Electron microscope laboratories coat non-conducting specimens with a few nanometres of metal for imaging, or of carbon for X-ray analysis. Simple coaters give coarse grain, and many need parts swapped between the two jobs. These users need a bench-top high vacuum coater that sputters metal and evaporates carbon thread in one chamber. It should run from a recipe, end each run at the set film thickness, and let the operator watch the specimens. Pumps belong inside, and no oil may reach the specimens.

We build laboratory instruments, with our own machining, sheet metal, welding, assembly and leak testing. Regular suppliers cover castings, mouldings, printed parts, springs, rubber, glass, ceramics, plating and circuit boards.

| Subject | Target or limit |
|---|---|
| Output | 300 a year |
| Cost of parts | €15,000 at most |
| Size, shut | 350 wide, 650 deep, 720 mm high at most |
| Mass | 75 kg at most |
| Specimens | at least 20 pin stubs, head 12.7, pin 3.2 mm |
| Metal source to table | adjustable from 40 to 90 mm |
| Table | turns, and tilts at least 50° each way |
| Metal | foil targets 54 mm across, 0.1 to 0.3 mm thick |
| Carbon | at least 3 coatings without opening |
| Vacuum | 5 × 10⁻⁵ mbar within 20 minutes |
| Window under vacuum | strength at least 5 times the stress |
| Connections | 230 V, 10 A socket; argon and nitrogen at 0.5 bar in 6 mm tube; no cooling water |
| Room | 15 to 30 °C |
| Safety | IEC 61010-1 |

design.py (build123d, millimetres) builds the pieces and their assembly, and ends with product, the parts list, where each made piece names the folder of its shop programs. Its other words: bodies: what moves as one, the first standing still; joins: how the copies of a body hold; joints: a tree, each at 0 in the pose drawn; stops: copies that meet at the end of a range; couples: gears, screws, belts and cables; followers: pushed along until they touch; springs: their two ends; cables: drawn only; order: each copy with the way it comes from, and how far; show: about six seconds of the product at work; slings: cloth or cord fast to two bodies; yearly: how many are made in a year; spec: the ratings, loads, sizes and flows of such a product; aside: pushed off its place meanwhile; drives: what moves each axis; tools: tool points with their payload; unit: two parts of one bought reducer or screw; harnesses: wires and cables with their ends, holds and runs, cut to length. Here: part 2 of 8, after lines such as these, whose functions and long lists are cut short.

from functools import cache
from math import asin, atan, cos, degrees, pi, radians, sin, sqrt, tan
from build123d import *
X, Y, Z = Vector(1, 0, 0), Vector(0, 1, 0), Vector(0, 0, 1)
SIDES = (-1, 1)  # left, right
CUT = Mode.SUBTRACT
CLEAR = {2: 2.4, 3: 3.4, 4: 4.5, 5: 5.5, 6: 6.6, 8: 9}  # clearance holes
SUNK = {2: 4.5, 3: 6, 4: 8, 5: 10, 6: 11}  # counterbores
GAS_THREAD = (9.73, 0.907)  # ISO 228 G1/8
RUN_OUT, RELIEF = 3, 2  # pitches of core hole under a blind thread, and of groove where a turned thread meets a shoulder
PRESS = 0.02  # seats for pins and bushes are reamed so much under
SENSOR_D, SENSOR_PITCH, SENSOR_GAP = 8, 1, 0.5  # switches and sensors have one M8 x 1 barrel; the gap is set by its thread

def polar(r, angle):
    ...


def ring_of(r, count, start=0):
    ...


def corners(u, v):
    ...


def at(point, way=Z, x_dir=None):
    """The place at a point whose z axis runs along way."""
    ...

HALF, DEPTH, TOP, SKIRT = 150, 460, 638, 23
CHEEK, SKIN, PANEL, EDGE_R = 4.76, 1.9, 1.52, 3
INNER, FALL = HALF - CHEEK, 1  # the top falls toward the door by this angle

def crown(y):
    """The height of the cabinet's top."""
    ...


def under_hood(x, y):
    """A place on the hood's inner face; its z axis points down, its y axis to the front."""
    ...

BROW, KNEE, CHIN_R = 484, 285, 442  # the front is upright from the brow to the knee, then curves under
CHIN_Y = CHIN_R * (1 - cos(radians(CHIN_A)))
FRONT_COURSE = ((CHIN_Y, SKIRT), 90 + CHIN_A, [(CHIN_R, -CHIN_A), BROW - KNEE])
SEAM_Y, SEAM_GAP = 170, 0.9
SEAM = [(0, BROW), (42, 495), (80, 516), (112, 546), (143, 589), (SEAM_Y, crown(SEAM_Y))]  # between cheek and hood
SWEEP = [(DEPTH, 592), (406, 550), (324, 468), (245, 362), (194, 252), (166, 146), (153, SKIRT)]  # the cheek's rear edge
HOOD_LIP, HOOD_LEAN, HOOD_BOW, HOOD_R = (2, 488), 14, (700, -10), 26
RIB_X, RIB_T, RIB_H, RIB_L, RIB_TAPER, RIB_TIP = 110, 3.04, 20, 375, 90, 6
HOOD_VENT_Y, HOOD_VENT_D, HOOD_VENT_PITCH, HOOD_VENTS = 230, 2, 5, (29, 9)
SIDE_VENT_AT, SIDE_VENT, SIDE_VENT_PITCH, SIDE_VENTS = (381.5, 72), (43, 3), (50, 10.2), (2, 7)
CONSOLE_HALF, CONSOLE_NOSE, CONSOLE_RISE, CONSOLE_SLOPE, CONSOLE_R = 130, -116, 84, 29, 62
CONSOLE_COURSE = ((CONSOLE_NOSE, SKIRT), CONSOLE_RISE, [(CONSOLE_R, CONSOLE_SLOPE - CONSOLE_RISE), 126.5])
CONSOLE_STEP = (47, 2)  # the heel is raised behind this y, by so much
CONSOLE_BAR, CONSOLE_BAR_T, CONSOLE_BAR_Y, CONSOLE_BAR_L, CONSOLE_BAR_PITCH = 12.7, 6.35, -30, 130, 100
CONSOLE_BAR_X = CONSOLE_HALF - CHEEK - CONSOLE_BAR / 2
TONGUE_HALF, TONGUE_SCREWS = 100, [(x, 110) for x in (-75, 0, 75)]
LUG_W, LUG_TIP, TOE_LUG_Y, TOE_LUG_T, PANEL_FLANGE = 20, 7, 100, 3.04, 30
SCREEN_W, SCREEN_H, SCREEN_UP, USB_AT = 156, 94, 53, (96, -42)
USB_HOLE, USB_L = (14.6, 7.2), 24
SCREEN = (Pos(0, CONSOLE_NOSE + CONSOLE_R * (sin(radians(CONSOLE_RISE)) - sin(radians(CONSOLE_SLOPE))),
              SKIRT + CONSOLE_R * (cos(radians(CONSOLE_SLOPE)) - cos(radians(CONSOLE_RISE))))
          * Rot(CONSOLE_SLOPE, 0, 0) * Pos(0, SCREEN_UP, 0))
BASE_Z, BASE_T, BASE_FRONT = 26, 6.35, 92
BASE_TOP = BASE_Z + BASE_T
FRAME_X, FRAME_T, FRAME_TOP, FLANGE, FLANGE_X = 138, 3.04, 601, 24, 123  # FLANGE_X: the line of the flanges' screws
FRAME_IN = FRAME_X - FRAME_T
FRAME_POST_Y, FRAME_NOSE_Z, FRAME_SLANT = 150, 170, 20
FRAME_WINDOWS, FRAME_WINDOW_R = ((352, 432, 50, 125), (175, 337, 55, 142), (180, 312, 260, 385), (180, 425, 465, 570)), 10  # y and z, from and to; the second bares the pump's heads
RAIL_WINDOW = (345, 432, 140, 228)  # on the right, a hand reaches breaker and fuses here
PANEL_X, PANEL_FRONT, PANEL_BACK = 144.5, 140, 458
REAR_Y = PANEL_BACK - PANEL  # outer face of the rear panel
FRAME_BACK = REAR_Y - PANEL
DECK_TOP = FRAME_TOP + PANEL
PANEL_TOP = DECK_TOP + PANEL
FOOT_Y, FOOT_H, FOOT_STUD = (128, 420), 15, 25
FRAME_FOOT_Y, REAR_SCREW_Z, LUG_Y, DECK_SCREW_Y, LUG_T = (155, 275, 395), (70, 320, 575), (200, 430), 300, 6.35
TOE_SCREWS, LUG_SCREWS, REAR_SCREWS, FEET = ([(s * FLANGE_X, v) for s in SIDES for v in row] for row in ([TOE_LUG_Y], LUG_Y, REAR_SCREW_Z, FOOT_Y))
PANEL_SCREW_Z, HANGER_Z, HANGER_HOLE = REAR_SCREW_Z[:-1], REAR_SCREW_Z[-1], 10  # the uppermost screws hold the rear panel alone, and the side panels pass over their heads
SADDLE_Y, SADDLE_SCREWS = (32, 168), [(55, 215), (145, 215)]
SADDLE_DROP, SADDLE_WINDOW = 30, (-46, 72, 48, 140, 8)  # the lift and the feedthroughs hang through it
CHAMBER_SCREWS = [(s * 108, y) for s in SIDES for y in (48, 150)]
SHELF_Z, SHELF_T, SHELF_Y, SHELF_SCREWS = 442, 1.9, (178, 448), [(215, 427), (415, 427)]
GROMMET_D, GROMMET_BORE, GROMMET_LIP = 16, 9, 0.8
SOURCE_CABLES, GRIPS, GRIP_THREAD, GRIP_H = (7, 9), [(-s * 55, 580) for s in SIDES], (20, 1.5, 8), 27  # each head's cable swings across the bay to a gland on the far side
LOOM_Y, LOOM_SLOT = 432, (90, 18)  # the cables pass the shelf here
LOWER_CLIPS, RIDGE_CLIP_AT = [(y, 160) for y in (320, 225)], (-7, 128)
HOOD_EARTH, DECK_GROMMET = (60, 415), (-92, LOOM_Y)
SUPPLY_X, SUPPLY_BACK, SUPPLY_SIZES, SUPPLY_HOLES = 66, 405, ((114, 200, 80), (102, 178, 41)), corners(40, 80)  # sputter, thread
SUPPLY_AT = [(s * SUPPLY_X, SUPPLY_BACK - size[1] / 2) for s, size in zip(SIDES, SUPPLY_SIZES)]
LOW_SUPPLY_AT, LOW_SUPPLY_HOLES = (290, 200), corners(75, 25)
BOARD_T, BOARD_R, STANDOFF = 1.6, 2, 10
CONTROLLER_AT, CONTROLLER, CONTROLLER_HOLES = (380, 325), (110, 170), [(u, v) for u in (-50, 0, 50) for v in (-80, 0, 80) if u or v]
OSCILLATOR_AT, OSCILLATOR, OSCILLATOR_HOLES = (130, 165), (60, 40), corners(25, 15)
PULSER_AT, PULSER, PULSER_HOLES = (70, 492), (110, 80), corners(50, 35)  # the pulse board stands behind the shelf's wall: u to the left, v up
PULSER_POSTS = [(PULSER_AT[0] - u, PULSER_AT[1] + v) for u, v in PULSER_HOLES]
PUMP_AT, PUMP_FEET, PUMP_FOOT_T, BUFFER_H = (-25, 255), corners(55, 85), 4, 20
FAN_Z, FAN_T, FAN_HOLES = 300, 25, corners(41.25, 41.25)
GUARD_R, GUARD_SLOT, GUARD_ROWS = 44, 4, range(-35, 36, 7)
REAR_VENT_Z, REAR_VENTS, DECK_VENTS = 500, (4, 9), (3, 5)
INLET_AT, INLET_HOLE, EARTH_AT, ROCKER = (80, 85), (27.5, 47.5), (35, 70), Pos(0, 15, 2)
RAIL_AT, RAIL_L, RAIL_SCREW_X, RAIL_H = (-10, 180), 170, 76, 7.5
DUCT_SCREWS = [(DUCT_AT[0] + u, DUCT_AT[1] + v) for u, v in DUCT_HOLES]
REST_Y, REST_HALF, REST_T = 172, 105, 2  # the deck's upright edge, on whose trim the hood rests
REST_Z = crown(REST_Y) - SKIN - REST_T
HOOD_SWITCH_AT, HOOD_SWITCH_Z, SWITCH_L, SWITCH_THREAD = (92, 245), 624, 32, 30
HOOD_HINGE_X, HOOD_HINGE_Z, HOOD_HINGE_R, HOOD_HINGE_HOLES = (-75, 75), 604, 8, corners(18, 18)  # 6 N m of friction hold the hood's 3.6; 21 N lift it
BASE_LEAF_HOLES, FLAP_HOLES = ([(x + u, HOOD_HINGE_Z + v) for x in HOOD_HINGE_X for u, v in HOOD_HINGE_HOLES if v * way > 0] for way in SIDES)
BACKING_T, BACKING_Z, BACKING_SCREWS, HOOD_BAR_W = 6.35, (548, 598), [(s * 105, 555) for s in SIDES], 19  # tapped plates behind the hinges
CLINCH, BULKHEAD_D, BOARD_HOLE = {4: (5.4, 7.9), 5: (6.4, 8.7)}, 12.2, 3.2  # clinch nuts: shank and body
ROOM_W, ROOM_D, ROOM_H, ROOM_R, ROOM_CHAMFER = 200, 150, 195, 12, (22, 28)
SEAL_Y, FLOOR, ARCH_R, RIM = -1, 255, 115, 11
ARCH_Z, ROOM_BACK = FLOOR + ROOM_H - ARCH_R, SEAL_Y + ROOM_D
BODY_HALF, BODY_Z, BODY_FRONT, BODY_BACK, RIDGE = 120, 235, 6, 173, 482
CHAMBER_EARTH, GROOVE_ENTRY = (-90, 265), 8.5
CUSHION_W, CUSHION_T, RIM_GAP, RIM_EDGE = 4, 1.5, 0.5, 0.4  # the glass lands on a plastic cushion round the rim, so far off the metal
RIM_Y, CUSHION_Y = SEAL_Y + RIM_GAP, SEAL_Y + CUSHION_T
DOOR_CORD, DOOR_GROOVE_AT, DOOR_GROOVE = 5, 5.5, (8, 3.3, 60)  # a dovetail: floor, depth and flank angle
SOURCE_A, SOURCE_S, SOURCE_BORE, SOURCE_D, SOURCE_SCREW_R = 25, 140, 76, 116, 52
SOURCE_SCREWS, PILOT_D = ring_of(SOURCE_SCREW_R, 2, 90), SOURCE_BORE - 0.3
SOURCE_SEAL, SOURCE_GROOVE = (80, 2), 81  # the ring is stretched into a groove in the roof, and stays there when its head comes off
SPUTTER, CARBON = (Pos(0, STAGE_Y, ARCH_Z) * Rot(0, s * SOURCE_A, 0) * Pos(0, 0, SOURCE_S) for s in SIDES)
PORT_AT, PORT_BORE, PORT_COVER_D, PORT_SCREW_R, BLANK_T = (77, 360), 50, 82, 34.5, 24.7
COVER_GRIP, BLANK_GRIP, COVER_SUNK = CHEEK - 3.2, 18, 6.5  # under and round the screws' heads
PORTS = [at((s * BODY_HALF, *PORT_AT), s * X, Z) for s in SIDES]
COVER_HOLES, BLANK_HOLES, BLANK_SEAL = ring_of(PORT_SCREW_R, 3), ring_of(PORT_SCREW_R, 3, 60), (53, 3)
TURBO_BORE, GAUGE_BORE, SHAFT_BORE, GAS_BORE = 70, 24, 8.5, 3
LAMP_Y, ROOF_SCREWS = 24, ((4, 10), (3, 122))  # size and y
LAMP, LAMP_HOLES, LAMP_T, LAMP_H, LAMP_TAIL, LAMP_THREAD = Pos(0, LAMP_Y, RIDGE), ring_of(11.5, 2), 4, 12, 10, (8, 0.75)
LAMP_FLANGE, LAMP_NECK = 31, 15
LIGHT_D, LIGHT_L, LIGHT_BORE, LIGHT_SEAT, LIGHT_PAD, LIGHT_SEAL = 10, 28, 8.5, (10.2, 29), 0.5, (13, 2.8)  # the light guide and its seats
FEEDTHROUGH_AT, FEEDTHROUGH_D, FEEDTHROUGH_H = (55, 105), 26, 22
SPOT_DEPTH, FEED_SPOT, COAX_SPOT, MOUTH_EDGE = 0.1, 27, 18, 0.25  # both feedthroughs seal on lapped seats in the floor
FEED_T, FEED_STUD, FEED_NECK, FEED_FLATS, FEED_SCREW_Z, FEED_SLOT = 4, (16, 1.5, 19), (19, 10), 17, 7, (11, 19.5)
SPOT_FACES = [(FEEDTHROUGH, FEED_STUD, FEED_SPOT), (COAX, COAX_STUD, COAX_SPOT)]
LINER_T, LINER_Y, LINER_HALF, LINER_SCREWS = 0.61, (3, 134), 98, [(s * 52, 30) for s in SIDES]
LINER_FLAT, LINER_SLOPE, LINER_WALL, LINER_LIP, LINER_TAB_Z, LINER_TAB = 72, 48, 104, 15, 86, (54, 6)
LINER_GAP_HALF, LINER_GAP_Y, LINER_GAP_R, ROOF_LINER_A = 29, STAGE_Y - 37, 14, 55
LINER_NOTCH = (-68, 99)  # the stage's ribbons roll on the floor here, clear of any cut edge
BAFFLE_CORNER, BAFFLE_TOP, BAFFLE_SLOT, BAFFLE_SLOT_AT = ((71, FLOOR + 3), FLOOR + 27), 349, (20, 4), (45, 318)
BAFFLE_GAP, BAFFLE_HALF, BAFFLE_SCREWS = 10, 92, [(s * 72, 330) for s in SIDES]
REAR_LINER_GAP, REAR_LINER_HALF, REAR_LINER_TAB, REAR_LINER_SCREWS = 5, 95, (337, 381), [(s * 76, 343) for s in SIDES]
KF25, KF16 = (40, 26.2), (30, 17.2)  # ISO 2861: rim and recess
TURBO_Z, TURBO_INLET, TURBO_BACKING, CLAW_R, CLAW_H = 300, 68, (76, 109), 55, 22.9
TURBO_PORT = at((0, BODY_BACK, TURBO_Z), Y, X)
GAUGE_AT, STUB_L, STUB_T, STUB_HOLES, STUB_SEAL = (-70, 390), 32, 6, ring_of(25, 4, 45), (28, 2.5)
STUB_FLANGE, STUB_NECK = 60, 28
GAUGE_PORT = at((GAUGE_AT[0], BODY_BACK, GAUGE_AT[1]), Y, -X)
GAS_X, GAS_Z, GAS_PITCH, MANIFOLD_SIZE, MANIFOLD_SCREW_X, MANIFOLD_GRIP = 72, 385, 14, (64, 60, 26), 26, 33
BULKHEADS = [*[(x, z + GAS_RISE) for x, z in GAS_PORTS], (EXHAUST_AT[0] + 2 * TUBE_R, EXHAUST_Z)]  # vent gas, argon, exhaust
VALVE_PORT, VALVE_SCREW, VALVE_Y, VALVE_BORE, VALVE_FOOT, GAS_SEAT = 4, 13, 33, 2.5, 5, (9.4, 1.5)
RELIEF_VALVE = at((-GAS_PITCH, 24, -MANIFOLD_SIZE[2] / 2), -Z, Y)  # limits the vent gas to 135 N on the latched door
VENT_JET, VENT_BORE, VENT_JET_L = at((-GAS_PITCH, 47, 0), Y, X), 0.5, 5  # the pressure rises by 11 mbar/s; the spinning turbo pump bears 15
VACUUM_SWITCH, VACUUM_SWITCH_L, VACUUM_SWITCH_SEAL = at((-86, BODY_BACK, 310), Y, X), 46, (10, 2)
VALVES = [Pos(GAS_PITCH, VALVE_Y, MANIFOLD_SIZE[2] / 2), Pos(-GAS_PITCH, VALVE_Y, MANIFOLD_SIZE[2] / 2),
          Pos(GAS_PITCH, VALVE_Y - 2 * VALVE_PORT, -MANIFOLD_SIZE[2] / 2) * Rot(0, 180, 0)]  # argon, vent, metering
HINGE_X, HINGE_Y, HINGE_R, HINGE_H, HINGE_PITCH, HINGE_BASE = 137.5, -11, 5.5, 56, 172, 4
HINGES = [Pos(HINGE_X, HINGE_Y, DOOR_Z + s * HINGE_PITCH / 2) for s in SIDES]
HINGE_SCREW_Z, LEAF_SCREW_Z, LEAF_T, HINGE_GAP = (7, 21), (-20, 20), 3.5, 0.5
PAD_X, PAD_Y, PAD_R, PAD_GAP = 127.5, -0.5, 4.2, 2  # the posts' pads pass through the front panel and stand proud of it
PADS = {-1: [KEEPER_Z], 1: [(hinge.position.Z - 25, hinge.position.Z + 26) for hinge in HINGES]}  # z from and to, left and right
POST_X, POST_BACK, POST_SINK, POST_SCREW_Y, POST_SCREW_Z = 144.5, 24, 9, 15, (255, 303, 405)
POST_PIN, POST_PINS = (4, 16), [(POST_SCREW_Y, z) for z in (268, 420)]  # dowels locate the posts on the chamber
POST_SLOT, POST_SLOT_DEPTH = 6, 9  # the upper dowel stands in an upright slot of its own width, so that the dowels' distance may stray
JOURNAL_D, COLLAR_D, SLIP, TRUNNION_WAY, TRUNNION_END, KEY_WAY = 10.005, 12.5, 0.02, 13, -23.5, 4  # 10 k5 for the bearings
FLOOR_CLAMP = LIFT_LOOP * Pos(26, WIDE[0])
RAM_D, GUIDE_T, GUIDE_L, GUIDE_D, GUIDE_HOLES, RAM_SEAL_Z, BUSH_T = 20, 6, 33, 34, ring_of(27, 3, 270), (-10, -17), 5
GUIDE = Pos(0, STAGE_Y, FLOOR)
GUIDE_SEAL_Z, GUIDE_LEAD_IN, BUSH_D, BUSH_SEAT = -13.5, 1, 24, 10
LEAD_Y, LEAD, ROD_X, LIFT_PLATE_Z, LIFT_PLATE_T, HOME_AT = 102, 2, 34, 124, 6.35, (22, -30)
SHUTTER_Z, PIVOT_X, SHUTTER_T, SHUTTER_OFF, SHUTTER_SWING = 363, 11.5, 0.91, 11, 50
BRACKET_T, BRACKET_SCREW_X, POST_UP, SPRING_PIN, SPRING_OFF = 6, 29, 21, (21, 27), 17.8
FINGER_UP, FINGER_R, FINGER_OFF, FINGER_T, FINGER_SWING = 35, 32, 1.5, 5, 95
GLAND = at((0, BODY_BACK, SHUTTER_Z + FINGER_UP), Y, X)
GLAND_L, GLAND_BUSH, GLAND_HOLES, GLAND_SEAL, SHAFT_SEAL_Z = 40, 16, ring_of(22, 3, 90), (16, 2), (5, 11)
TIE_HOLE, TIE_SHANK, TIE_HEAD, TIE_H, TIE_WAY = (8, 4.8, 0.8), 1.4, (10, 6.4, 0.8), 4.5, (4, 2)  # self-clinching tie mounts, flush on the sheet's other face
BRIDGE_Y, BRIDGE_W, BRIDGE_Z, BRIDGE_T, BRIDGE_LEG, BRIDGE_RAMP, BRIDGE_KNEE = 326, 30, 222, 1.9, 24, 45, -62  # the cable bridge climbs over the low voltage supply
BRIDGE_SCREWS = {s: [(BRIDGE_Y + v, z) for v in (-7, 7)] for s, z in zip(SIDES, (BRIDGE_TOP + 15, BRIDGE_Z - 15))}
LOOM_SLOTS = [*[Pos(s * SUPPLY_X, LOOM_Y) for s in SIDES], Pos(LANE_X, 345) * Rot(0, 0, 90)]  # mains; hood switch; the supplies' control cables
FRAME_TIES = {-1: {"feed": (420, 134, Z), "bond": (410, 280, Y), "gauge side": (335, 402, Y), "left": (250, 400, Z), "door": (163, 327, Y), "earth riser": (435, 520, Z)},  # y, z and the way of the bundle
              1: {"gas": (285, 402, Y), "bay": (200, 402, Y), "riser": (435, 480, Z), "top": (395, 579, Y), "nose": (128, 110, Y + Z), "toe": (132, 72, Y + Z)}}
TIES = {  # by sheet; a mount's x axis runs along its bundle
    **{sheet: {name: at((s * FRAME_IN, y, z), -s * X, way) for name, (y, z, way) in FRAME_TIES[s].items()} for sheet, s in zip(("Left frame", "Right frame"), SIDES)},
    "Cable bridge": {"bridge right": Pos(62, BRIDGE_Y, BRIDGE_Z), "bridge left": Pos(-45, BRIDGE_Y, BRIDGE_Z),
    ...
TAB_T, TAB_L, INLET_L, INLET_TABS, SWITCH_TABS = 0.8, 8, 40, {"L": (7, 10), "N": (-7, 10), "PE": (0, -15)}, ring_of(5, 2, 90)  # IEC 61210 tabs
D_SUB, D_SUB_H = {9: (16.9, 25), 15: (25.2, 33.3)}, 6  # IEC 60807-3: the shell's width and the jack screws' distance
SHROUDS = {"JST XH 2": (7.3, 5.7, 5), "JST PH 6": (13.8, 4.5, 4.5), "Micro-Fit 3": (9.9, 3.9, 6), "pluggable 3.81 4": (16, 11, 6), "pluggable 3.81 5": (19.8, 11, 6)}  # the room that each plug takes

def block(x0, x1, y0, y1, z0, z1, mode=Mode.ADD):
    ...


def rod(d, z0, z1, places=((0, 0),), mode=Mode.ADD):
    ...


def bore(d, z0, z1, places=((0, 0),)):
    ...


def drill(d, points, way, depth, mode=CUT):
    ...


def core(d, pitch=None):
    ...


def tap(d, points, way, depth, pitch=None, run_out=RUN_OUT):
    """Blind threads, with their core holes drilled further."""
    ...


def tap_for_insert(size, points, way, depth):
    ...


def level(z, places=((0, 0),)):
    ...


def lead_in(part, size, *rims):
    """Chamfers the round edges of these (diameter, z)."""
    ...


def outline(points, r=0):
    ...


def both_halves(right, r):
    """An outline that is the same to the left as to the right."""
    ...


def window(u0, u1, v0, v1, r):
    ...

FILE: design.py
def slots(centre, size, pitch=(0, 0), count=(1, 1), angle=0):
    with BuildSketch() as sketch:
        with Locations(centre), GridLocations(*pitch, *count):
            SlotOverall(*size, rotation=angle)
    return sketch.sketch


def hexagon(flats):
    return outline(ring_of(flats / sqrt(3), 6))


def slab(sketch, axis, a, b, mode=Mode.ADD):
    """Extrudes a sketch from a to b along X (drawn in y, z), Y (in x, z) or Z (in x, y)."""
    plane = Plane.YZ.offset(a) if axis == X else Plane.XZ.offset(-a) if axis == Y else Plane.XY.offset(a)
    extrude(plane * sketch, abs(b - a), dir=axis * (1 if b > a else -1), mode=mode)


def turn(profile, mode=Mode.ADD):
    """Revolves a closed profile of (radius, z) about z."""
    revolve(Plane.XZ * outline(profile), Axis.Z, mode=mode)


def tube(outer, inner, z0, z1, mode=Mode.ADD):
    turn([(inner / 2, z0), (outer / 2, z0), (outer / 2, z1), (inner / 2, z1)], mode)


def relief(d, pitch, z, way):
    """The groove in which an outside thread ends, from its shoulder at z along way."""
    tube(d, d - 1.6 * pitch, z, z + way * RELIEF * pitch, CUT)


def threaded_bore(d, pitch, mouth, end):
    """An inside thread that ends in a groove."""
    bore(d, mouth, end)
    bore(d + 0.4, end, end + (1 if mouth > end else -1) * RELIEF * pitch)


def gland(d, cord, z=0, way=1, mode=CUT):
    """A face groove for an O-ring of bore d, squeezed by a quarter."""
    tube(d + 2.7 * cord, d, z, z + way * 0.75 * cord, mode)


def seated(cord, z=0, way=1):
    """Where the O-ring lies in such a groove."""
    return Pos(0, 0, z + way * 0.375 * cord)


def course(start, heading, steps, inset=0):
    """Draws flats and bends (positive to the left), inset to the right; gives the two ends."""
    point, right = Vector(*start), lambda h: Vector(*polar(1, h - 90))
    first = point + right(heading) * inset
    for step in steps:
        if isinstance(step, tuple):
            r, angle = step[0] * (1 if step[1] < 0 else -1), step[1]
            centre = point + right(heading) * r
            ThreePointArc(*[centre - right(heading + angle * k) * (r - inset) for k in (0, 0.5, 1)])
            heading += angle
            point = centre - right(heading) * r
        else:
            ahead = point + Vector(*polar(step, heading))
            Line(point + right(heading) * inset, ahead + right(heading) * inset)
            point = ahead
    return first, point + right(heading) * inset


def strip(start, heading, steps, t, inset=0):
    """The section of a sheet of thickness t that lies to the right of a course."""
    with BuildSketch() as sketch:
        with BuildLine():
            for ends in zip(course(start, heading, steps, inset), course(start, heading, steps, inset + t)):
                Line(*ends)
        make_face()
    return sketch.sketch


def fold(point, out, up, width, height, t):
    """A flange of inside radius t; point is the middle of its outer corner, as if this were sharp."""
    section = strip((-2 * t, 0), 0, [(2 * t, 90), height - 2 * t], -t)
    extrude(Plane(origin=point, x_dir=out, z_dir=out.cross(up)) * section, width / 2, both=True)


def bushing(outer, inner, length):
    with BuildPart() as part:
        tube(outer, inner, 0, length)
    return part.part


def disc(d, length):
    with BuildPart() as part:
        rod(d, 0, length)
    return part.part


def coil(outer, wire, length):
    return bushing(outer, outer - 2 * wire, length)


def tie_holes(places, t):
    """Seats for tie mounts, in a sheet of this thickness."""
    for place in places:
        with BuildSketch(Plane(place)) as hole:
            RectangleRounded(*TIE_HOLE)
        extrude(hole.sketch, -t, mode=CUT)


def shroud(place, plug):
    """A socket for this plug, standing on a unit's face."""
    wide, high, deep = SHROUDS[plug]
    with Locations(place):
        block(-wide / 2 - 1, wide / 2 + 1, -high / 2 - 1, high / 2 + 1, 0, deep + 1)
        block(-wide / 2 - 0.1, wide / 2 + 0.1, -high / 2 - 0.1, high / 2 + 0.1, 1, deep + 1, CUT)


def d_sub(place, poles):
    """A D-sub socket with its two jack posts."""
    wide, apart = D_SUB[poles]
    with BuildPart() as socket:
        slab(window(-apart / 2 - 3, apart / 2 + 3, -6.25, 6.25, 1), Z, 0, 1)
        for wall, low, mode in ((0.5, 0, Mode.ADD), (0, 1, CUT)):
            slab(both_halves([(wide / 2 - 1.5 + wall, -4.2 - wall), (wide / 2 + wall, 4.2 + wall)], 2), Z, low, D_SUB_H, mode)
        rod(4.8, 0, D_SUB_H, ring_of(apart / 2, 2))
        bore(2.8, 1, D_SUB_H, ring_of(apart / 2, 2))
    with Locations(place):
        add(socket.part)


def tabs(wide, places, z0, z1):
    for x, y in places:
        block(x - wide / 2, x + wide / 2, y - TAB_T / 2, y + TAB_T / 2, z0, z1)


def mirrored(piece):
    with BuildPart() as part:
        mirror(piece, about=Plane.YZ)
    return part.part


def outer_edges(part):
    return part.faces().sort_by(Axis.X)[-1].outer_wire().edges()


# ---------------------------------------------------------------- covers
@cache
def make_right_cheek():
    with BuildPart() as part:
        with BuildSketch(Plane.YZ):
            with BuildLine():
                toe, brow = course(*FRONT_COURSE)
                Spline(brow, *SEAM[1:])
                Polyline(SEAM[-1], (DEPTH, TOP), SWEEP[0])
                Spline(*SWEEP)
                Line(SWEEP[-1], toe)
            make_face()
        extrude(amount=CHEEK, dir=X)
        fillet([e for e in outer_edges(part) if e.center().Z > crown(SEAM_Y) or e.center().Y < CHIN_Y and e.center().Z < BROW], EDGE_R)
        drill(PORT_COVER_D + 2, [(0, *PORT_AT)], X, CHEEK)
    return part.part


def make_left_cheek():
    return mirrored(make_right_cheek())


def make_front_panel():
    with BuildPart() as part:
        slab(strip(*FRONT_COURSE, SKIN), X, -INNER, INNER)
        slab(room(RIM + CUSHION_W + 1), Y, -1, 10, CUT)
        slab(strip(*FRONT_COURSE[:2], [(CHIN_R, -8)], SKIN + 2, -1), X, -TONGUE_HALF - 5, TONGUE_HALF + 5, CUT)  # way for the console's tongue and cables
        for s in SIDES:
            for low, high in PADS[s]:
                block(s * (PAD_X - 1), s * HALF, -1, 10, low - PAD_GAP, high + PAD_GAP, CUT)
    return part.part


def cheek_lug(t):
    with BuildPart() as part:
        block(-LUG_TIP, INNER - FLANGE_X, -LUG_W / 2, LUG_W / 2, 0, t)
        bore(CLEAR[4], 0, t)
    return part.part


def make_toe_lug():
    return cheek_lug(TOE_LUG_T)


def make_cover_lug():
    return cheek_lug(LUG_T)


def make_port_cover():
    with BuildPart() as part:
        rod(PORT_COVER_D, 0, CHEEK)
        chamfer(part.edges().sort_by(Axis.Z)[-1], 0.5)
        bore(CLEAR[3], 0, CHEEK, COVER_HOLES)
        bore(COVER_SUNK, COVER_GRIP, CHEEK, COVER_HOLES)
    return part.part


def hood_nose():
    """The hood's course from its lip to the start of the flat top, and the y at which it gets there."""
    fall, low, high = radians(FALL), radians(FALL + HOOD_LEAN), radians(FALL + HOOD_LEAN - HOOD_BOW[1])
    rise = (crown(HOOD_LIP[0]) - HOOD_LIP[1]) * cos(fall)
    flat = (rise - HOOD_BOW[0] * (sin(high) - sin(low)) - HOOD_R * (1 - sin(high))) / cos(high)
    run = HOOD_BOW[0] * (cos(low) - cos(high)) + flat * sin(high) + HOOD_R * cos(high)
    return [HOOD_BOW, flat, (HOOD_R, degrees(high) - 90)], HOOD_LIP[0] + run * cos(fall) - rise * sin(fall)


def make_hood_skin():
    (nose, crest), r = hood_nose(), 2 * SKIN
    tail = [(REAR_Y - r - r * sin(radians(FALL)) - crest) / cos(radians(FALL)), (r, -90 - FALL), crown(REAR_Y - r) - r - HOOD_HINGE_Z - 1]
    with BuildPart() as part:
        slab(strip(HOOD_LIP, 90 - HOOD_LEAN, nose + tail, SKIN), X, -INNER, INNER)
        for s in SIDES:
            with Locations(under_hood(s * INNER, SEAM_Y - 3)):
                block(-0.6, 0.6, -DEPTH, 0, -r, TOP - FRAME_TOP, CUT)  # it swings between the cheeks
        with BuildSketch(Plane(under_hood(0, HOOD_VENT_Y))):
            with GridLocations(HOOD_VENT_PITCH, HOOD_VENT_PITCH, *HOOD_VENTS):
                Circle(HOOD_VENT_D / 2)
        extrude(amount=r, both=True, mode=CUT)
        drill(CLEAR[6], [(x, REAR_Y, z) for x, z in FLAP_HOLES], -Y, SKIN)
    return part.part


@cache
def make_right_hood_cheek():
    end = SEAM_Y - 1.5 * SEAM_GAP
    seam = [(y - SEAM_GAP, z + SEAM_GAP) for y, z in SEAM[1:-1]] + [(end, crown(end))]
    with BuildPart() as part:
        with BuildSketch(Plane.YZ):
            with BuildLine():
                lip, crest = course(HOOD_LIP, 90 - HOOD_LEAN, hood_nose()[0])
                Line(crest, seam[-1])
                Spline(lip, *seam)
            make_face()
        extrude(amount=CHEEK, dir=X)
        fillet(outer_edges(part).sort_by(SortBy.LENGTH)[:-1], EDGE_R)
    return part.part


def make_hood_rib():
    """Carries the hood's weight back to the tail, on which the hinges sit."""
    lean, corner = tan(radians(FALL)), 2 * SKIN
    with BuildPart() as part:
        slab(outline([(corner, 0), (RIB_L, 0), (RIB_L, RIB_TIP), (RIB_L - RIB_TAPER, RIB_H), (RIB_H * lean, RIB_H), (corner * lean, corner)]), X, -RIB_T / 2, RIB_T / 2)
    return part.part


def make_hood_bar():
    """Takes the hinges' screws, and leads their torque into the ribs."""
    half, z = RIB_X - RIB_T / 2, FLAP_HOLES[0][1]
    with BuildPart() as part:
        block(-half, half, -BACKING_T, 0, z - HOOD_BAR_W / 2, z + HOOD_BAR_W / 2)
        drill(6, [(x, 0, z) for x, z in FLAP_HOLES], -Y, BACKING_T)
    return part.part


def make_left_hood_cheek():
    return mirrored(make_right_hood_cheek())


@cache
def make_right_side_panel():
    low, high, back = SKIRT + 1, PANEL_TOP - 2 * PANEL, PANEL_BACK - 2 * PANEL
    with BuildPart() as part:
        block(-PANEL, 0, PANEL_FRONT, back, low, high)
        fold((0, PANEL_BACK, (low + high) / 2 - 1), Y, -X, high - low - 2, PANEL_FLANGE, PANEL)
        fold((0, (PANEL_FRONT + back) / 2 - 1, PANEL_TOP), Z, -X, back - PANEL_FRONT - 2, PANEL_FLANGE, PANEL)
        slab(slots(SIDE_VENT_AT, SIDE_VENT, SIDE_VENT_PITCH, SIDE_VENTS), X, -PANEL, 0, CUT)
        drill(CLEAR[4], [(FLANGE_X - PANEL_X, PANEL_BACK, z) for z in PANEL_SCREW_Z], -Y, PANEL)
        drill(HANGER_HOLE, [(FLANGE_X - PANEL_X, PANEL_BACK, HANGER_Z)], -Y, PANEL)
        bore(CLEAR[4], DECK_TOP, PANEL_TOP, [(FLANGE_X - PANEL_X, y) for y in (*LUG_Y, DECK_SCREW_Y)])
    return part.part


def make_left_side_panel():
    return mirrored(make_right_side_panel())


def make_rear_panel():
    screws = [*REAR_SCREWS, *[(u, FAN_Z + v) for u, v in FAN_HOLES], EARTH_AT, *DUCT_SCREWS, *BACKING_SCREWS,
              *[(RAIL_AT[0] + s * RAIL_SCREW_X, RAIL_AT[1]) for s in SIDES]]
    with BuildPart() as part:
        with BuildSketch(Plane.XZ):
            add(window(-FRAME_X - 3, FRAME_X + 3, SKIRT + 1, HOOD_HINGE_Z - 1, 2))
            with Locations(*[(s * PANEL_X, PANEL_TOP) for s in SIDES]):  # the side panels' top flanges slide out through these
                Rectangle(2 * PANEL_FLANGE + 4, 2 * PANEL + 4, mode=CUT)
            with Locations(*screws):
                Circle(CLEAR[4] / 2, mode=CUT)
            with Locations(*BASE_LEAF_HOLES):
                Circle(CLEAR[6] / 2, mode=CUT)
            with Locations(*BULKHEADS):
                Circle(BULKHEAD_D / 2, mode=CUT)
            with Locations(INLET_AT):
                RectangleRounded(*INLET_HOLE, 1, mode=CUT)  # IEC 60320 C14 inlet with switch
            for rise in GUARD_ROWS:  # the fan's guard
                with Locations((0, FAN_Z + rise)):
                    SlotOverall(2 * sqrt(GUARD_R ** 2 - rise ** 2), GUARD_SLOT, mode=CUT)
            add(slots((0, REAR_VENT_Z), SIDE_VENT, SIDE_VENT_PITCH, REAR_VENTS), mode=CUT)
        extrude(amount=PANEL, dir=-Y)
        tie_holes([Pos(0, -REAR_Y, 0) * place for place in TIES["Rear panel"].values()], PANEL)
    return part.part


def make_backing_plate():
    """Stiffens the rear panel from frame to frame, and takes the hood hinges' screws."""
    half = FRAME_X - FLANGE - 1
    with BuildPart() as part:
        slab(window(-half, half, *BACKING_Z, 2), Y, -BACKING_T, 0)
        drill(6, [(x, 0, z) for x, z in BASE_LEAF_HOLES], -Y, BACKING_T)
        drill(4, [(x, 0, z) for x, z in BACKING_SCREWS], -Y, BACKING_T)
    return part.part


def make_console_skin():
    with BuildPart() as part:
        slab(strip(*CONSOLE_COURSE, SKIN), X, CHEEK - CONSOLE_HALF, CONSOLE_HALF - CHEEK)
        with BuildSketch(Plane(SCREEN)):
            RectangleRounded(SCREEN_W, SCREEN_H, 1)
            with Locations(USB_AT):
                RectangleRounded(*USB_HOLE, 0.5)
        extrude(amount=SKIN + 1, both=True, mode=CUT)
    return part.part


@cache
def make_right_console_cheek():
    heel_y, heel = CONSOLE_STEP
    with BuildPart() as part:
        with BuildSketch(Plane.YZ):
            with BuildLine():
                nose, top = course(*CONSOLE_COURSE)
                Polyline(top, (CHIN_Y, SKIRT + 60), (CHIN_Y, SKIRT + heel), (heel_y + heel, SKIRT + heel), (heel_y, SKIRT), nose)
            make_face()
        extrude(amount=CHEEK, dir=X)
        fillet([e for e in outer_edges(part) if e.center().Y < 0 and e.center().Z > SKIRT + 1], EDGE_R)
        drill(2 * CHIN_R + 1, [(0, CHIN_R, KNEE)], X, CHEEK)  # follows the front panel
    return part.part


def make_left_console_cheek():
    return mirrored(make_right_console_cheek())


def make_console_bar():
    with BuildPart() as part:
        block(-CONSOLE_BAR / 2, CONSOLE_BAR / 2, -CONSOLE_BAR_L / 2, CONSOLE_BAR_L / 2, 0, CONSOLE_BAR_T)
        bore(4, 0, CONSOLE_BAR_T, [(0, s * CONSOLE_BAR_PITCH / 2) for s in SIDES])
    return part.part


def make_console_floor():
    half, front, back, tip = CONSOLE_HALF - CHEEK - 0.8, CONSOLE_NOSE + 4, CHIN_Y - 6, TONGUE_SCREWS[0][1] + 14
    right = [(half, front), (half, back), (TONGUE_HALF, back), (TONGUE_HALF, tip)]
    with BuildPart() as part:
        slab(both_halves(right, 2), Z, -FRAME_T, 0)
        bore(CLEAR[4], -FRAME_T, 0, [(x, CONSOLE_BAR_Y + y) for x, y in corners(CONSOLE_BAR_X, CONSOLE_BAR_PITCH / 2)] + TONGUE_SCREWS)
    return part.part


# ---------------------------------------------------------------- chassis
def make_base_plate():
    with BuildPart() as part:
        slab(window(-FRAME_X - 4, FRAME_X + 4, BASE_FRONT, FRAME_BACK - 0.5, 4), Z, 0, BASE_T)
        bore(8, 0, BASE_T, FEET)
        bore(6, 0, BASE_T, [(PUMP_AT[0] + x, PUMP_AT[1] + y) for x, y in PUMP_FEET])
        bore(5, 0, BASE_T, [(s * FLANGE_X, y) for s in SIDES for y in FRAME_FOOT_Y])
        bore(4, 0, BASE_T, TONGUE_SCREWS + TOE_SCREWS)
    return part.part

def side_frame(side, holes, *windows):
    """A frame drawn as the right-hand one, outer face on x = 0, with that side's tie mounts, further holes of (size, y, z), and further windows."""
    t, toe, nose, post, x = FRAME_T, BASE_FRONT + 12, SADDLE_Y[0] - 2, FRAME_POST_Y, FLANGE_X - FRAME_X
    low, high, back = BASE_TOP + 2 * t, FRAME_TOP - 2 * t, FRAME_BACK - 2 * t
    holes = holes + [(5, *p) for p in SADDLE_SCREWS] + [(4, *p) for p in SHELF_SCREWS + BRIDGE_SCREWS[side]]
    with BuildPart() as part:
        slab(outline([(toe, low), (back, low), (back, high), (post, high), (post, BODY_Z + FRAME_SLANT), (post - FRAME_SLANT, BODY_Z),
                      (nose, BODY_Z), (nose, FRAME_NOSE_Z), (toe, low + FRAME_SLANT)]), X, -t, 0)
        fold((0, (toe + back) / 2 - 2, BASE_TOP), -Z, -X, back - toe - 4, FLANGE, t)
        fold((0, (post + back) / 2 - 2, FRAME_TOP), Z, -X, back - post - 4, FLANGE, t)
        fold((0, FRAME_BACK, (low + high) / 2), Y, -X, high - low - 8, FLANGE, t)
        for opening in FRAME_WINDOWS + windows:
            slab(window(*opening, FRAME_WINDOW_R), X, -t, 0, CUT)
        for size, y, z in holes:
            drill(CLEAR[size], [(0, y, z)], -X, t)
        bore(CLEAR[5], BASE_TOP, BASE_TOP + t, [(x, y) for y in FRAME_FOOT_Y])
        bore(CLEAR[8], BASE_TOP, BASE_TOP + t, [(x, y) for y in FOOT_Y])
        bore(CLINCH[4][0], FRAME_TOP - t, FRAME_TOP, [(x, y) for y in (*LUG_Y, DECK_SCREW_Y)])
        drill(CLINCH[4][0], [(x, FRAME_BACK, z) for z in REAR_SCREW_Z], -Y, t)
        tie_holes([at((0, y, z), X, way) for y, z, way in FRAME_TIES[side].values()], t)
    return part.part


def board_posts():
    return [(y + u, z + v) for (y, z), holes in ((CONTROLLER_AT, CONTROLLER_HOLES), (OSCILLATOR_AT, OSCILLATOR_HOLES)) for u, v in holes]


def make_right_frame():
    return side_frame(1, [(3, *p) for p in board_posts()] + [(5, *p) for p in LOWER_CLIPS], RAIL_WINDOW)


def make_left_frame():
    return mirrored(side_frame(-1, [(4, LOW_SUPPLY_AT[0] + u, LOW_SUPPLY_AT[1] + v) for u, v in LOW_SUPPLY_HOLES]))


def make_saddle():
    t, drop = FRAME_T, SADDLE_DROP
    with BuildPart() as part:
        slab(strip((-FRAME_IN, -drop), 90, [drop - 2 * t, (2 * t, -90), 2 * FRAME_IN - 4 * t, (2 * t, -90), drop - 2 * t], t), Y, *SADDLE_Y)
        slab(window(*SADDLE_WINDOW), Z, -t, 0, CUT)
        bore(CLEAR[6], -t, 0, CHAMBER_SCREWS)
        drill(CLINCH[5][0], [(-FRAME_IN, y, z - BODY_Z) for y, z in SADDLE_SCREWS], X, 2 * FRAME_IN)
    return part.part


def make_cable_bridge():
    """Carries the 24 V and the chamber's earth across the cabinet, clear of both pumps and the fan."""
    t, r, a = BRIDGE_T, 2 * BRIDGE_T, BRIDGE_RAMP
    low, high = (t * tan(radians(angle / 2)) for angle in (a, 90 - a))  # what each of the ramp's bends takes from its legs
    ramp = (FRAME_IN - t + BRIDGE_KNEE) / cos(radians(a)) - low - high
    with BuildPart() as part:
        slab(strip((FRAME_IN, BRIDGE_Z - BRIDGE_LEG), 90, [BRIDGE_LEG - r, (r, 90), FRAME_IN - BRIDGE_KNEE - r - low, (t, -a), ramp, (t, a - 90), BRIDGE_LEG], -t),
             Y, -BRIDGE_W / 2, BRIDGE_W / 2)
        for s in SIDES:
            drill(CLINCH[4][0], [(s * FRAME_IN, y - BRIDGE_Y, z) for y, z in BRIDGE_SCREWS[s]], -s * X, t)
        tie_holes([Pos(0, -BRIDGE_Y, 0) * place for place in TIES["Cable bridge"].values()], t)
    return part.part


def make_supply_shelf():
    """Carries both source supplies and the pulse board; its upright front walls them off from the source bay."""
    t, (front, back) = SHELF_T, SHELF_Y
    half = FRAME_IN - 2 * t
    with BuildPart() as part:
        block(-half, half, front + 2 * t, back, -t, 0)
        fold((0, front, -t), -Y, Z, 2 * half, FRAME_TOP - SHELF_Z - 5, t)
        for s in SIDES:
            fold((s * FRAME_IN, (front + back) / 2 + 8, 0), s * X, -Z, back - front - 16, FLANGE, t)
        drill(CLINCH[4][0], [(-FRAME_IN, y, z - SHELF_Z) for y, z in SHELF_SCREWS], X, 2 * FRAME_IN)
        bore(CLEAR[4], -t, 0, [(x + u, y + v) for x, y in SUPPLY_AT for u, v in SUPPLY_HOLES])
        drill(CLEAR[3], [(x, front, z - SHELF_Z) for x, z in PULSER_POSTS], Y, t)
        drill(GRIP_THREAD[0] + 0.2, [(x, front, z - SHELF_Z) for x, z in GRIPS], Y, t)  # EN 62444 cable glands, M20
        for place in LOOM_SLOTS:
            slab(place * slots((0, 0), LOOM_SLOT), Z, -t, 0, CUT)
        tie_holes([Pos(0, 0, -SHELF_Z) * place for place in TIES["Supply shelf"].values()], t)
    return part.part


def make_deck():
    """Keeps hands from the supplies while the hood is open."""
    with BuildPart() as part:
        block(-FRAME_X, FRAME_X, REST_Y + 2 * PANEL, FRAME_BACK - 0.5, 0, PANEL)
        fold((0, REST_Y, 0), -Y, Z, 2 * REST_HALF, REST_Z - FRAME_TOP, PANEL)
        bore(CLEAR[4], 0, PANEL, [(s * FLANGE_X, y) for s in SIDES for y in (*LUG_Y, DECK_SCREW_Y)])
        bore(SENSOR_D + 0.2, 0, PANEL, [HOOD_SWITCH_AT])
        bore(GROMMET_D, 0, PANEL, [DECK_GROMMET])
        slab(slots((0, HOOD_VENT_Y), SIDE_VENT, SIDE_VENT_PITCH, DECK_VENTS), Z, 0, PANEL, CUT)
        tie_holes([Pos(0, 0, -FRAME_TOP) * place for place in TIES["Deck"].values()], PANEL)
    return part.part


def board(size, holes):
    with BuildPart() as part:
        with BuildSketch():
            RectangleRounded(*size, BOARD_R)
        extrude(amount=BOARD_T)
        bore(BOARD_HOLE, 0, BOARD_T, holes)
    return part.part


def make_controller_board():
    return board(CONTROLLER, CONTROLLER_HOLES)


def make_oscillator_board():
    return board(OSCILLATOR, OSCILLATOR_HOLES)


def make_pulse_board():
    return board(PULSER, PULSER_HOLES)


# ---------------------------------------------------------------- chamber
def room(grow=0):
    """The arched opening in x and z, grown all round."""
    half, (across, up) = ROOM_W / 2, ROOM_CHAMFER
    spring = ARCH_Z + sqrt(ARCH_R ** 2 - half ** 2)
    with BuildSketch() as sketch:
        with BuildLine():
            Polyline((-half, spring), (-half, FLOOR + up), (across - half, FLOOR), (half - across, FLOOR), (half, FLOOR + up), (half, spring))
            ThreePointArc((half, spring), (0, FLOOR + ROOM_H), (-half, spring))
        make_face()
        fillet(sketch.vertices(), ROOM_R)
        if grow:
            offset(amount=grow)
    return sketch.sketch


def round_door(section, grow):
    """Sweeps a section of (across, toward the door) round the opening."""
    path = room(grow).face().outer_wire()
    with BuildPart() as part:
        sweep(Plane(origin=path @ 0, x_dir=Z.cross(path % 0), z_dir=path % 0) * section, path)
    return part.part


def door_groove():
    floor, depth, flank = DOOR_GROOVE
    mouth = floor - 2 * depth / tan(radians(flank))
    return round_door(outline([(-floor / 2, -depth), (floor / 2, -depth), (mouth / 2, 0), (-mouth / 2, 0)]), DOOR_GROOVE_AT)


def make_chamber():
    a, wall = radians(SOURCE_A), BODY_BACK - ROOM_BACK
    eave, ridge = ARCH_Z + (SOURCE_S - BODY_HALF * sin(a)) / cos(a), (SOURCE_S - (RIDGE - ARCH_Z) * cos(a)) / sin(a)
    with BuildPart() as source_groove:
        gland(SOURCE_GROOVE, SOURCE_SEAL[1], way=-1, mode=Mode.ADD)
    with BuildPart() as part:
        slab(outline([(-BODY_HALF, BODY_Z), (BODY_HALF, BODY_Z), (BODY_HALF, eave), (ridge, RIDGE), (-ridge, RIDGE), (-BODY_HALF, eave)]), Y, BODY_FRONT, BODY_BACK)
        slab(room(RIM + CUSHION_W), Y, CUSHION_Y, BODY_FRONT)
        slab(room(RIM), Y, RIM_Y, CUSHION_Y)
        slab(room(), Y, RIM_Y, ROOM_BACK, CUT)
        chamfer(part.faces().sort_by(Axis.Y)[0].edges(), RIM_EDGE)
        add(at((0, RIM_Y, 0), -Y, X) * door_groove(), mode=CUT)
        drill(GROOVE_ENTRY, [(0, RIM_Y, FLOOR - DOOR_GROOVE_AT)], Y, DOOR_GROOVE[1])  # the dovetail cutter's way in; a pick lifts the seal here
        with Locations(SPUTTER, CARBON):
            bore(SOURCE_BORE, -40, 0)
            add(source_groove.part, mode=CUT)
            tap_for_insert(5, level(0, SOURCE_SCREWS), -Z, 12)
        with Locations(VACUUM_SWITCH):
            bore(GAS_BORE, -wall, 0)
            tap(GAS_THREAD[0], level(0), -Z, 10, GAS_THREAD[1])
        with Locations(*PORTS):
            bore(PORT_BORE, -25, 0)
            tap(4, level(0, BLANK_HOLES), -Z, 10)
        with Locations(TURBO_PORT):  # ISO 1609 DN63: 70 through, four M8 on 110
            bore(TURBO_BORE, -wall, 0)
            tap(8, level(0, ring_of(CLAW_R, 4, 45)), -Z, 15)
        with Locations(GAUGE_PORT):
            bore(GAUGE_BORE, -wall, 0)
            tap(4, level(0, STUB_HOLES), -Z, 10)
        with Locations(GLAND):
            bore(SHAFT_BORE, -wall, 0)
            tap(4, level(0, GLAND_HOLES), -Z, 10)
        with Locations(GUIDE):
            bore(GUIDE_D, BODY_Z - FLOOR, 0)
            Cone(GUIDE_D / 2, GUIDE_D / 2 + GUIDE_LEAD_IN, GUIDE_LEAD_IN, align=(Align.CENTER, Align.CENTER, Align.MAX), mode=CUT)
            tap(4, level(0, GUIDE_HOLES), -Z, 10)
        drill(GAS_BORE, [(GAS_X + s * GAS_PITCH, BODY_BACK, GAS_Z) for s in SIDES], -Y, wall)
        tap(4, [(x, BODY_BACK, z) for x, z in (*[(GAS_X + s * MANIFOLD_SCREW_X, GAS_Z) for s in SIDES], CHAMBER_EARTH)], -Y, 10)
        tap(4, [(s * BRACKET_SCREW_X, ROOM_BACK, SHUTTER_Z) for s in SIDES], Y, 10)
        tap(3, [(x, ROOM_BACK, z) for x, z in BAFFLE_SCREWS + REAR_LINER_SCREWS], Y, 8)
        for place, (d, *_), face in SPOT_FACES:
            with Locations(place):
                bore(d, BODY_Z - FLOOR, 0)
                block(-face / 2, face / 2, -face / 2, face / 2, 0, SPOT_DEPTH, CUT)
                Cone(d / 2, d / 2 + MOUTH_EDGE, MOUTH_EDGE, align=(Align.CENTER, Align.CENTER, Align.MAX), mode=CUT)
        tap(3, level(FLOOR, LINER_SCREWS), -Z, 8)
        for size, y in ROOF_SCREWS:
            tap(size, [(0, y, FLOOR + ROOM_H - 1)], Z, 3 * size)
        with Locations(LAMP):
            for d, depth in (LIGHT_SEAL, LIGHT_SEAT, (LIGHT_BORE, RIDGE - FLOOR - ROOM_H + 1)):
                bore(d, -depth, 0)
            tap(3, level(0, LAMP_HOLES), -Z, 8)
        tap(5, level(RIDGE, [RIDGE_CLIP_AT]), -Z, 10)
        tap(3, [FLOOR_CLAMP.position], -Z, 8)
        tap(6, level(BODY_Z, CHAMBER_SCREWS), Z, 15)
        tap(6, [(s * ROD_X, LEAD_Y, BODY_Z) for s in SIDES], Z, 12)
        for s in SIDES:
            tap(5, [(s * BODY_HALF, POST_SCREW_Y, z) for z in POST_SCREW_Z], -s * X, 12)
            drill(POST_PIN[0] - PRESS, [(s * BODY_HALF, y, z) for y, z in POST_PINS], -s * X, POST_PIN[1] / 2)
    return part.part


def make_door_cushion():
    """Lies outside the seal, and bears at 0.6 MPa what this leaves of the air's load on the glass."""
    with BuildPart() as part:
        slab(room(RIM + CUSHION_W), Z, 0, CUSHION_T)
        slab(room(RIM + 0.3), Z, 0, CUSHION_T, CUT)
    return part.part


def make_port_blank():
    d = PORT_COVER_D - 2
    with BuildPart() as part:
        rod(d, 0, BLANK_T)
        lead_in(part, 0.5, (d, 0), (d, BLANK_T))
        gland(*BLANK_SEAL)
        bore(CLEAR[4], 0, BLANK_T, BLANK_HOLES)
        bore(8, BLANK_GRIP, BLANK_T, BLANK_HOLES)
        tap(3, level(BLANK_T, COVER_HOLES), -Z, 9)
    return part.part


def make_liner():
    """Floor and walls in one; it draws out by its two tabs."""
    t, r, slope, flat, (front, back) = LINER_T, 2 * LINER_T, LINER_SLOPE, LINER_FLAT, LINER_Y
    ramp = (LINER_HALF - flat - r) / cos(radians(slope))
    side, way = [LINER_WALL, (r, 90 - slope), ramp, (r, slope)], FEEDTHROUGH_D / 2 + 1
    with BuildPart() as part:
        slab(strip((-LINER_HALF, side[0] + r + ramp * sin(radians(slope))), -90, [*side, 2 * flat, *side[::-1]], -t), Y, front + r, back)
        fold((0, front, 0), -Y, Z, 2 * flat - 8, LINER_LIP, t)
        for s in SIDES:
            fold((s * LINER_HALF, front, LINER_TAB_Z), -Y, -s * X, *LINER_TAB, t)
        slab(window(-LINER_GAP_HALF, LINER_GAP_HALF, LINER_GAP_Y, back + 20, LINER_GAP_R), Z, 0, t, CUT)
        slab(window(LINER_NOTCH[0], 0, LINER_NOTCH[1], back + 20, 3), Z, 0, t, CUT)
        slab(window(FEEDTHROUGH_AT[0] - way, FEEDTHROUGH_AT[0] + way, FEEDTHROUGH_AT[1] - way, back + 20, way - 1), Z, 0, t, CUT)
        bore(CLEAR[3], 0, t, LINER_SCREWS)
    return part.part


def make_roof_liner():
    span, rim = ROOF_LINER_A, sqrt(ARCH_R ** 2 - SOURCE_BORE ** 2 / 4)
    with BuildPart() as part:
        slab(strip(polar(ARCH_R, 90 + span), span, [(ARCH_R, -2 * span)], LINER_T), Y, *LINER_Y)
        for source in (SPUTTER, CARBON):  # cut before rolling, so their edges stand square to the sheet
            for reach in (rim - 2, ARCH_R + 1):
                with BuildSketch(Plane(Pos(0, 0, -ARCH_Z) * source).offset(reach - SOURCE_S)):
                    Ellipse((SOURCE_BORE / 2 + 1) * reach / rim, SOURCE_BORE / 2)
            loft(mode=CUT)
        bore(LIGHT_D, 0, SOURCE_S, [(0, LAMP_Y)])
        for size, y in ROOF_SCREWS:
            bore(CLEAR[size], 0, SOURCE_S, [(0, y)])
    return part.part


def make_rear_liner():
    """Stands off the rear wall, and keeps coating and plasma out of the gauge and the gas inlets."""
    t, (low, high), clear = LINER_T, REAR_LINER_TAB, FINGER_R + 5
    half, hub = REAR_LINER_HALF - 2 * t, SHUTTER_Z + FINGER_UP
    with BuildPart() as part:
        with BuildSketch(Plane.XZ):
            with Locations((0, ARCH_Z)):
                Circle(ARCH_R - 3)
            add(window(-half, half, low - 2, RIDGE, 0), mode=Mode.INTERSECT)
            add(slots((0, low), (2 * (hub - low + clear), 2 * clear), angle=90), mode=CUT)  # for bracket and finger
        extrude(amount=t)
        for s in SIDES:
            fold((s * REAR_LINER_HALF, 0, (low + high) / 2), s * X, -Y, high - low, 7, t)
        drill(CLEAR[3], [(x, 0, z) for x, z in REAR_LINER_SCREWS], -Y, t)
    return part.part


def make_pump_baffle():
    right, (slot_x, slot_z) = [BAFFLE_CORNER[0], (BAFFLE_HALF, BAFFLE_CORNER[1]), (BAFFLE_HALF, BAFFLE_TOP)], BAFFLE_SLOT_AT
    with BuildPart() as part:
        slab(both_halves(right, 3), Y, -LINER_T, 0)
        slab(slots((0, slot_z), BAFFLE_SLOT, (2 * slot_x, 0), (2, 1), 90), Y, -LINER_T, 0, CUT)
        drill(CLEAR[3], [(x, 0, z) for x, z in BAFFLE_SCREWS], -Y, LINER_T)
    return part.part


def make_lamp_holder():
    """Shuts the light guide's seal in, and takes the lamp."""
    with BuildPart() as part:
        rod(LAMP_FLANGE, 0, LAMP_T)
        rod(LAMP_NECK, LAMP_T, LAMP_H)
        lead_in(part, 0.5, (LAMP_FLANGE, LAMP_T), (LAMP_NECK, LAMP_H))
        bore(LAMP_THREAD[0], 0, LAMP_H)
        bore(CLEAR[3], 0, LAMP_T, LAMP_HOLES)
    return part.part


def make_light_guide():
    return disc(LIGHT_D, LIGHT_L)


def make_feedthrough_cap():
    """Keeps the coating off the stage's plug; the leads leave by its slot."""
    wide, high = FEED_SLOT
    with BuildPart() as part:
        rod(FEEDTHROUGH_D, FEED_T, FEEDTHROUGH_H)
        lead_in(part, 1, (FEEDTHROUGH_D, FEEDTHROUGH_H))
        bore(FEED_NECK[0], FEED_T, high + 1)
        slab(window(-wide / 2, wide / 2, 0, high, 2.5), X, -FEEDTHROUGH_D, 0, CUT)
        drill(3, [(0, 0, FEED_SCREW_Z)], -Y, FEEDTHROUGH_D)  # its set screw, reached through the door
    return part.part


def kf_flange(d, recess, neck, clear, z, way):
    """An ISO 2861 flange with its face at z and 8 of its tube along way."""
    profile = [(clear / 2, 2.5), (recess / 2, 2.5), (recess / 2, 0), (d / 2, 0), (d / 2, 3), (neck / 2, 3 + tan(radians(15)) * (d - neck) / 2), (neck / 2, 8), (clear / 2, 8)]
    turn([(r, z + way * h) for r, h in profile])


def make_gauge_stub():
    with BuildPart() as part:
        tube(STUB_FLANGE, GAUGE_BORE, 0, STUB_T)
        lead_in(part, 0.5, (STUB_FLANGE, 0), (GAUGE_BORE, 0))
        tube(STUB_NECK, GAUGE_BORE, STUB_T, STUB_L - 8)
        kf_flange(*KF25, STUB_NECK, GAUGE_BORE, STUB_L, -1)  # ISO 2861 KF25
        gland(*STUB_SEAL)
        bore(CLEAR[4], 0, STUB_T, STUB_HOLES)
    return part.part


def make_gas_manifold():
    """Argon passes the shut-off valve on top, then the metering valve below; vent gas has the other line, with its jet and the relief valve."""
    w, d, h = MANIFOLD_SIZE
    with BuildPart() as part:
        block(-w / 2, w / 2, 0, d, -h / 2, h / 2)
        for x, outlet, way in ((GAS_PITCH, VALVE_Y - 3 * VALVE_PORT, -1), (-GAS_PITCH, VALVE_Y - VALVE_PORT, 1)):
            tap(GAS_THREAD[0], [(x, d, 0)], -Y, 8, GAS_THREAD[1])
            drill(GAS_BORE, [(x, d, 0)], -Y, d - VALVE_Y - VALVE_PORT + 2)
            drill(GAS_BORE, [(x, 0, 0)], Y, outlet + 2)
            drill(GAS_SEAT[0], [(x, 0, 0)], Y, GAS_SEAT[1])  # O-ring seat
            bore(VALVE_BORE, 0, h / 2, [(x, VALVE_Y + VALVE_PORT)])
            bore(VALVE_BORE, 0, way * h / 2, [(x, outlet)])
        bore(VALVE_BORE, -h / 2, h / 2, [(GAS_PITCH, VALVE_Y - VALVE_PORT)])
        with Locations(*VALVES):
            tap(3, level(0, ring_of(VALVE_SCREW, 2, 90)), -Z, 6)
        with Locations(VENT_JET):
            bore(SUNK[4], 0, d)
            tap(4, level(0), -Z, VENT_JET_L + 1.5, run_out=2)
        with Locations(RELIEF_VALVE):
            bore(GAS_THREAD[0], -8, 0)
            bore(core(*GAS_THREAD), -h / 2, 0)
        drill(CLEAR[4], [(s * MANIFOLD_SCREW_X, 0, 0) for s in SIDES], Y, d)
        drill(8, [(s * MANIFOLD_SCREW_X, MANIFOLD_GRIP, 0) for s in SIDES], Y, d)
    return part.part


# ---------------------------------------------------------------- door
def door_post(side, holes):
    """A bar on the chamber's flank, clear of the front cover and its welds; its pads have tapped holes of (size, x, z)."""
    screws = [(side * POST_X, POST_SCREW_Y, z) for z in POST_SCREW_Z]
    bar = window(BODY_FRONT, POST_BACK, BODY_Z + 3, RIDGE - 4, 0)
    with BuildSketch(mode=Mode.PRIVATE) as padded:
        add(bar)
        for low, high in PADS[side]:
            add(window(PAD_Y, POST_BACK, low, high, 0))
        fillet(padded.vertices().group_by(Axis.X)[1].sort_by(Axis.Y)[1:-1], PAD_R)
    slab(bar, X, side * BODY_HALF, side * PAD_X)
    slab(padded.sketch, X, side * PAD_X, side * POST_X)
    drill(CLEAR[5], screws, -side * X, POST_X - BODY_HALF)
    drill(SUNK[5], screws, -side * X, POST_SINK)
    drill(POST_PIN[0] + SLIP, [(side * POST_X, *POST_PINS[0])], -side * X, POST_X - BODY_HALF)
    slab(slots(POST_PINS[1], (POST_SLOT, POST_PIN[0] + SLIP), angle=90), X, side * BODY_HALF, side * (BODY_HALF + POST_SLOT_DEPTH), CUT)
    for size, x, z in holes:
        tap(size, [(x, PAD_Y, z)], Y, 3.5 * size)


def make_hinge_post():
    with BuildPart() as part:
        door_post(1, [(4, HINGE_X, hinge.position.Z + z) for hinge in HINGES for z in HINGE_SCREW_Z])
    return part.part
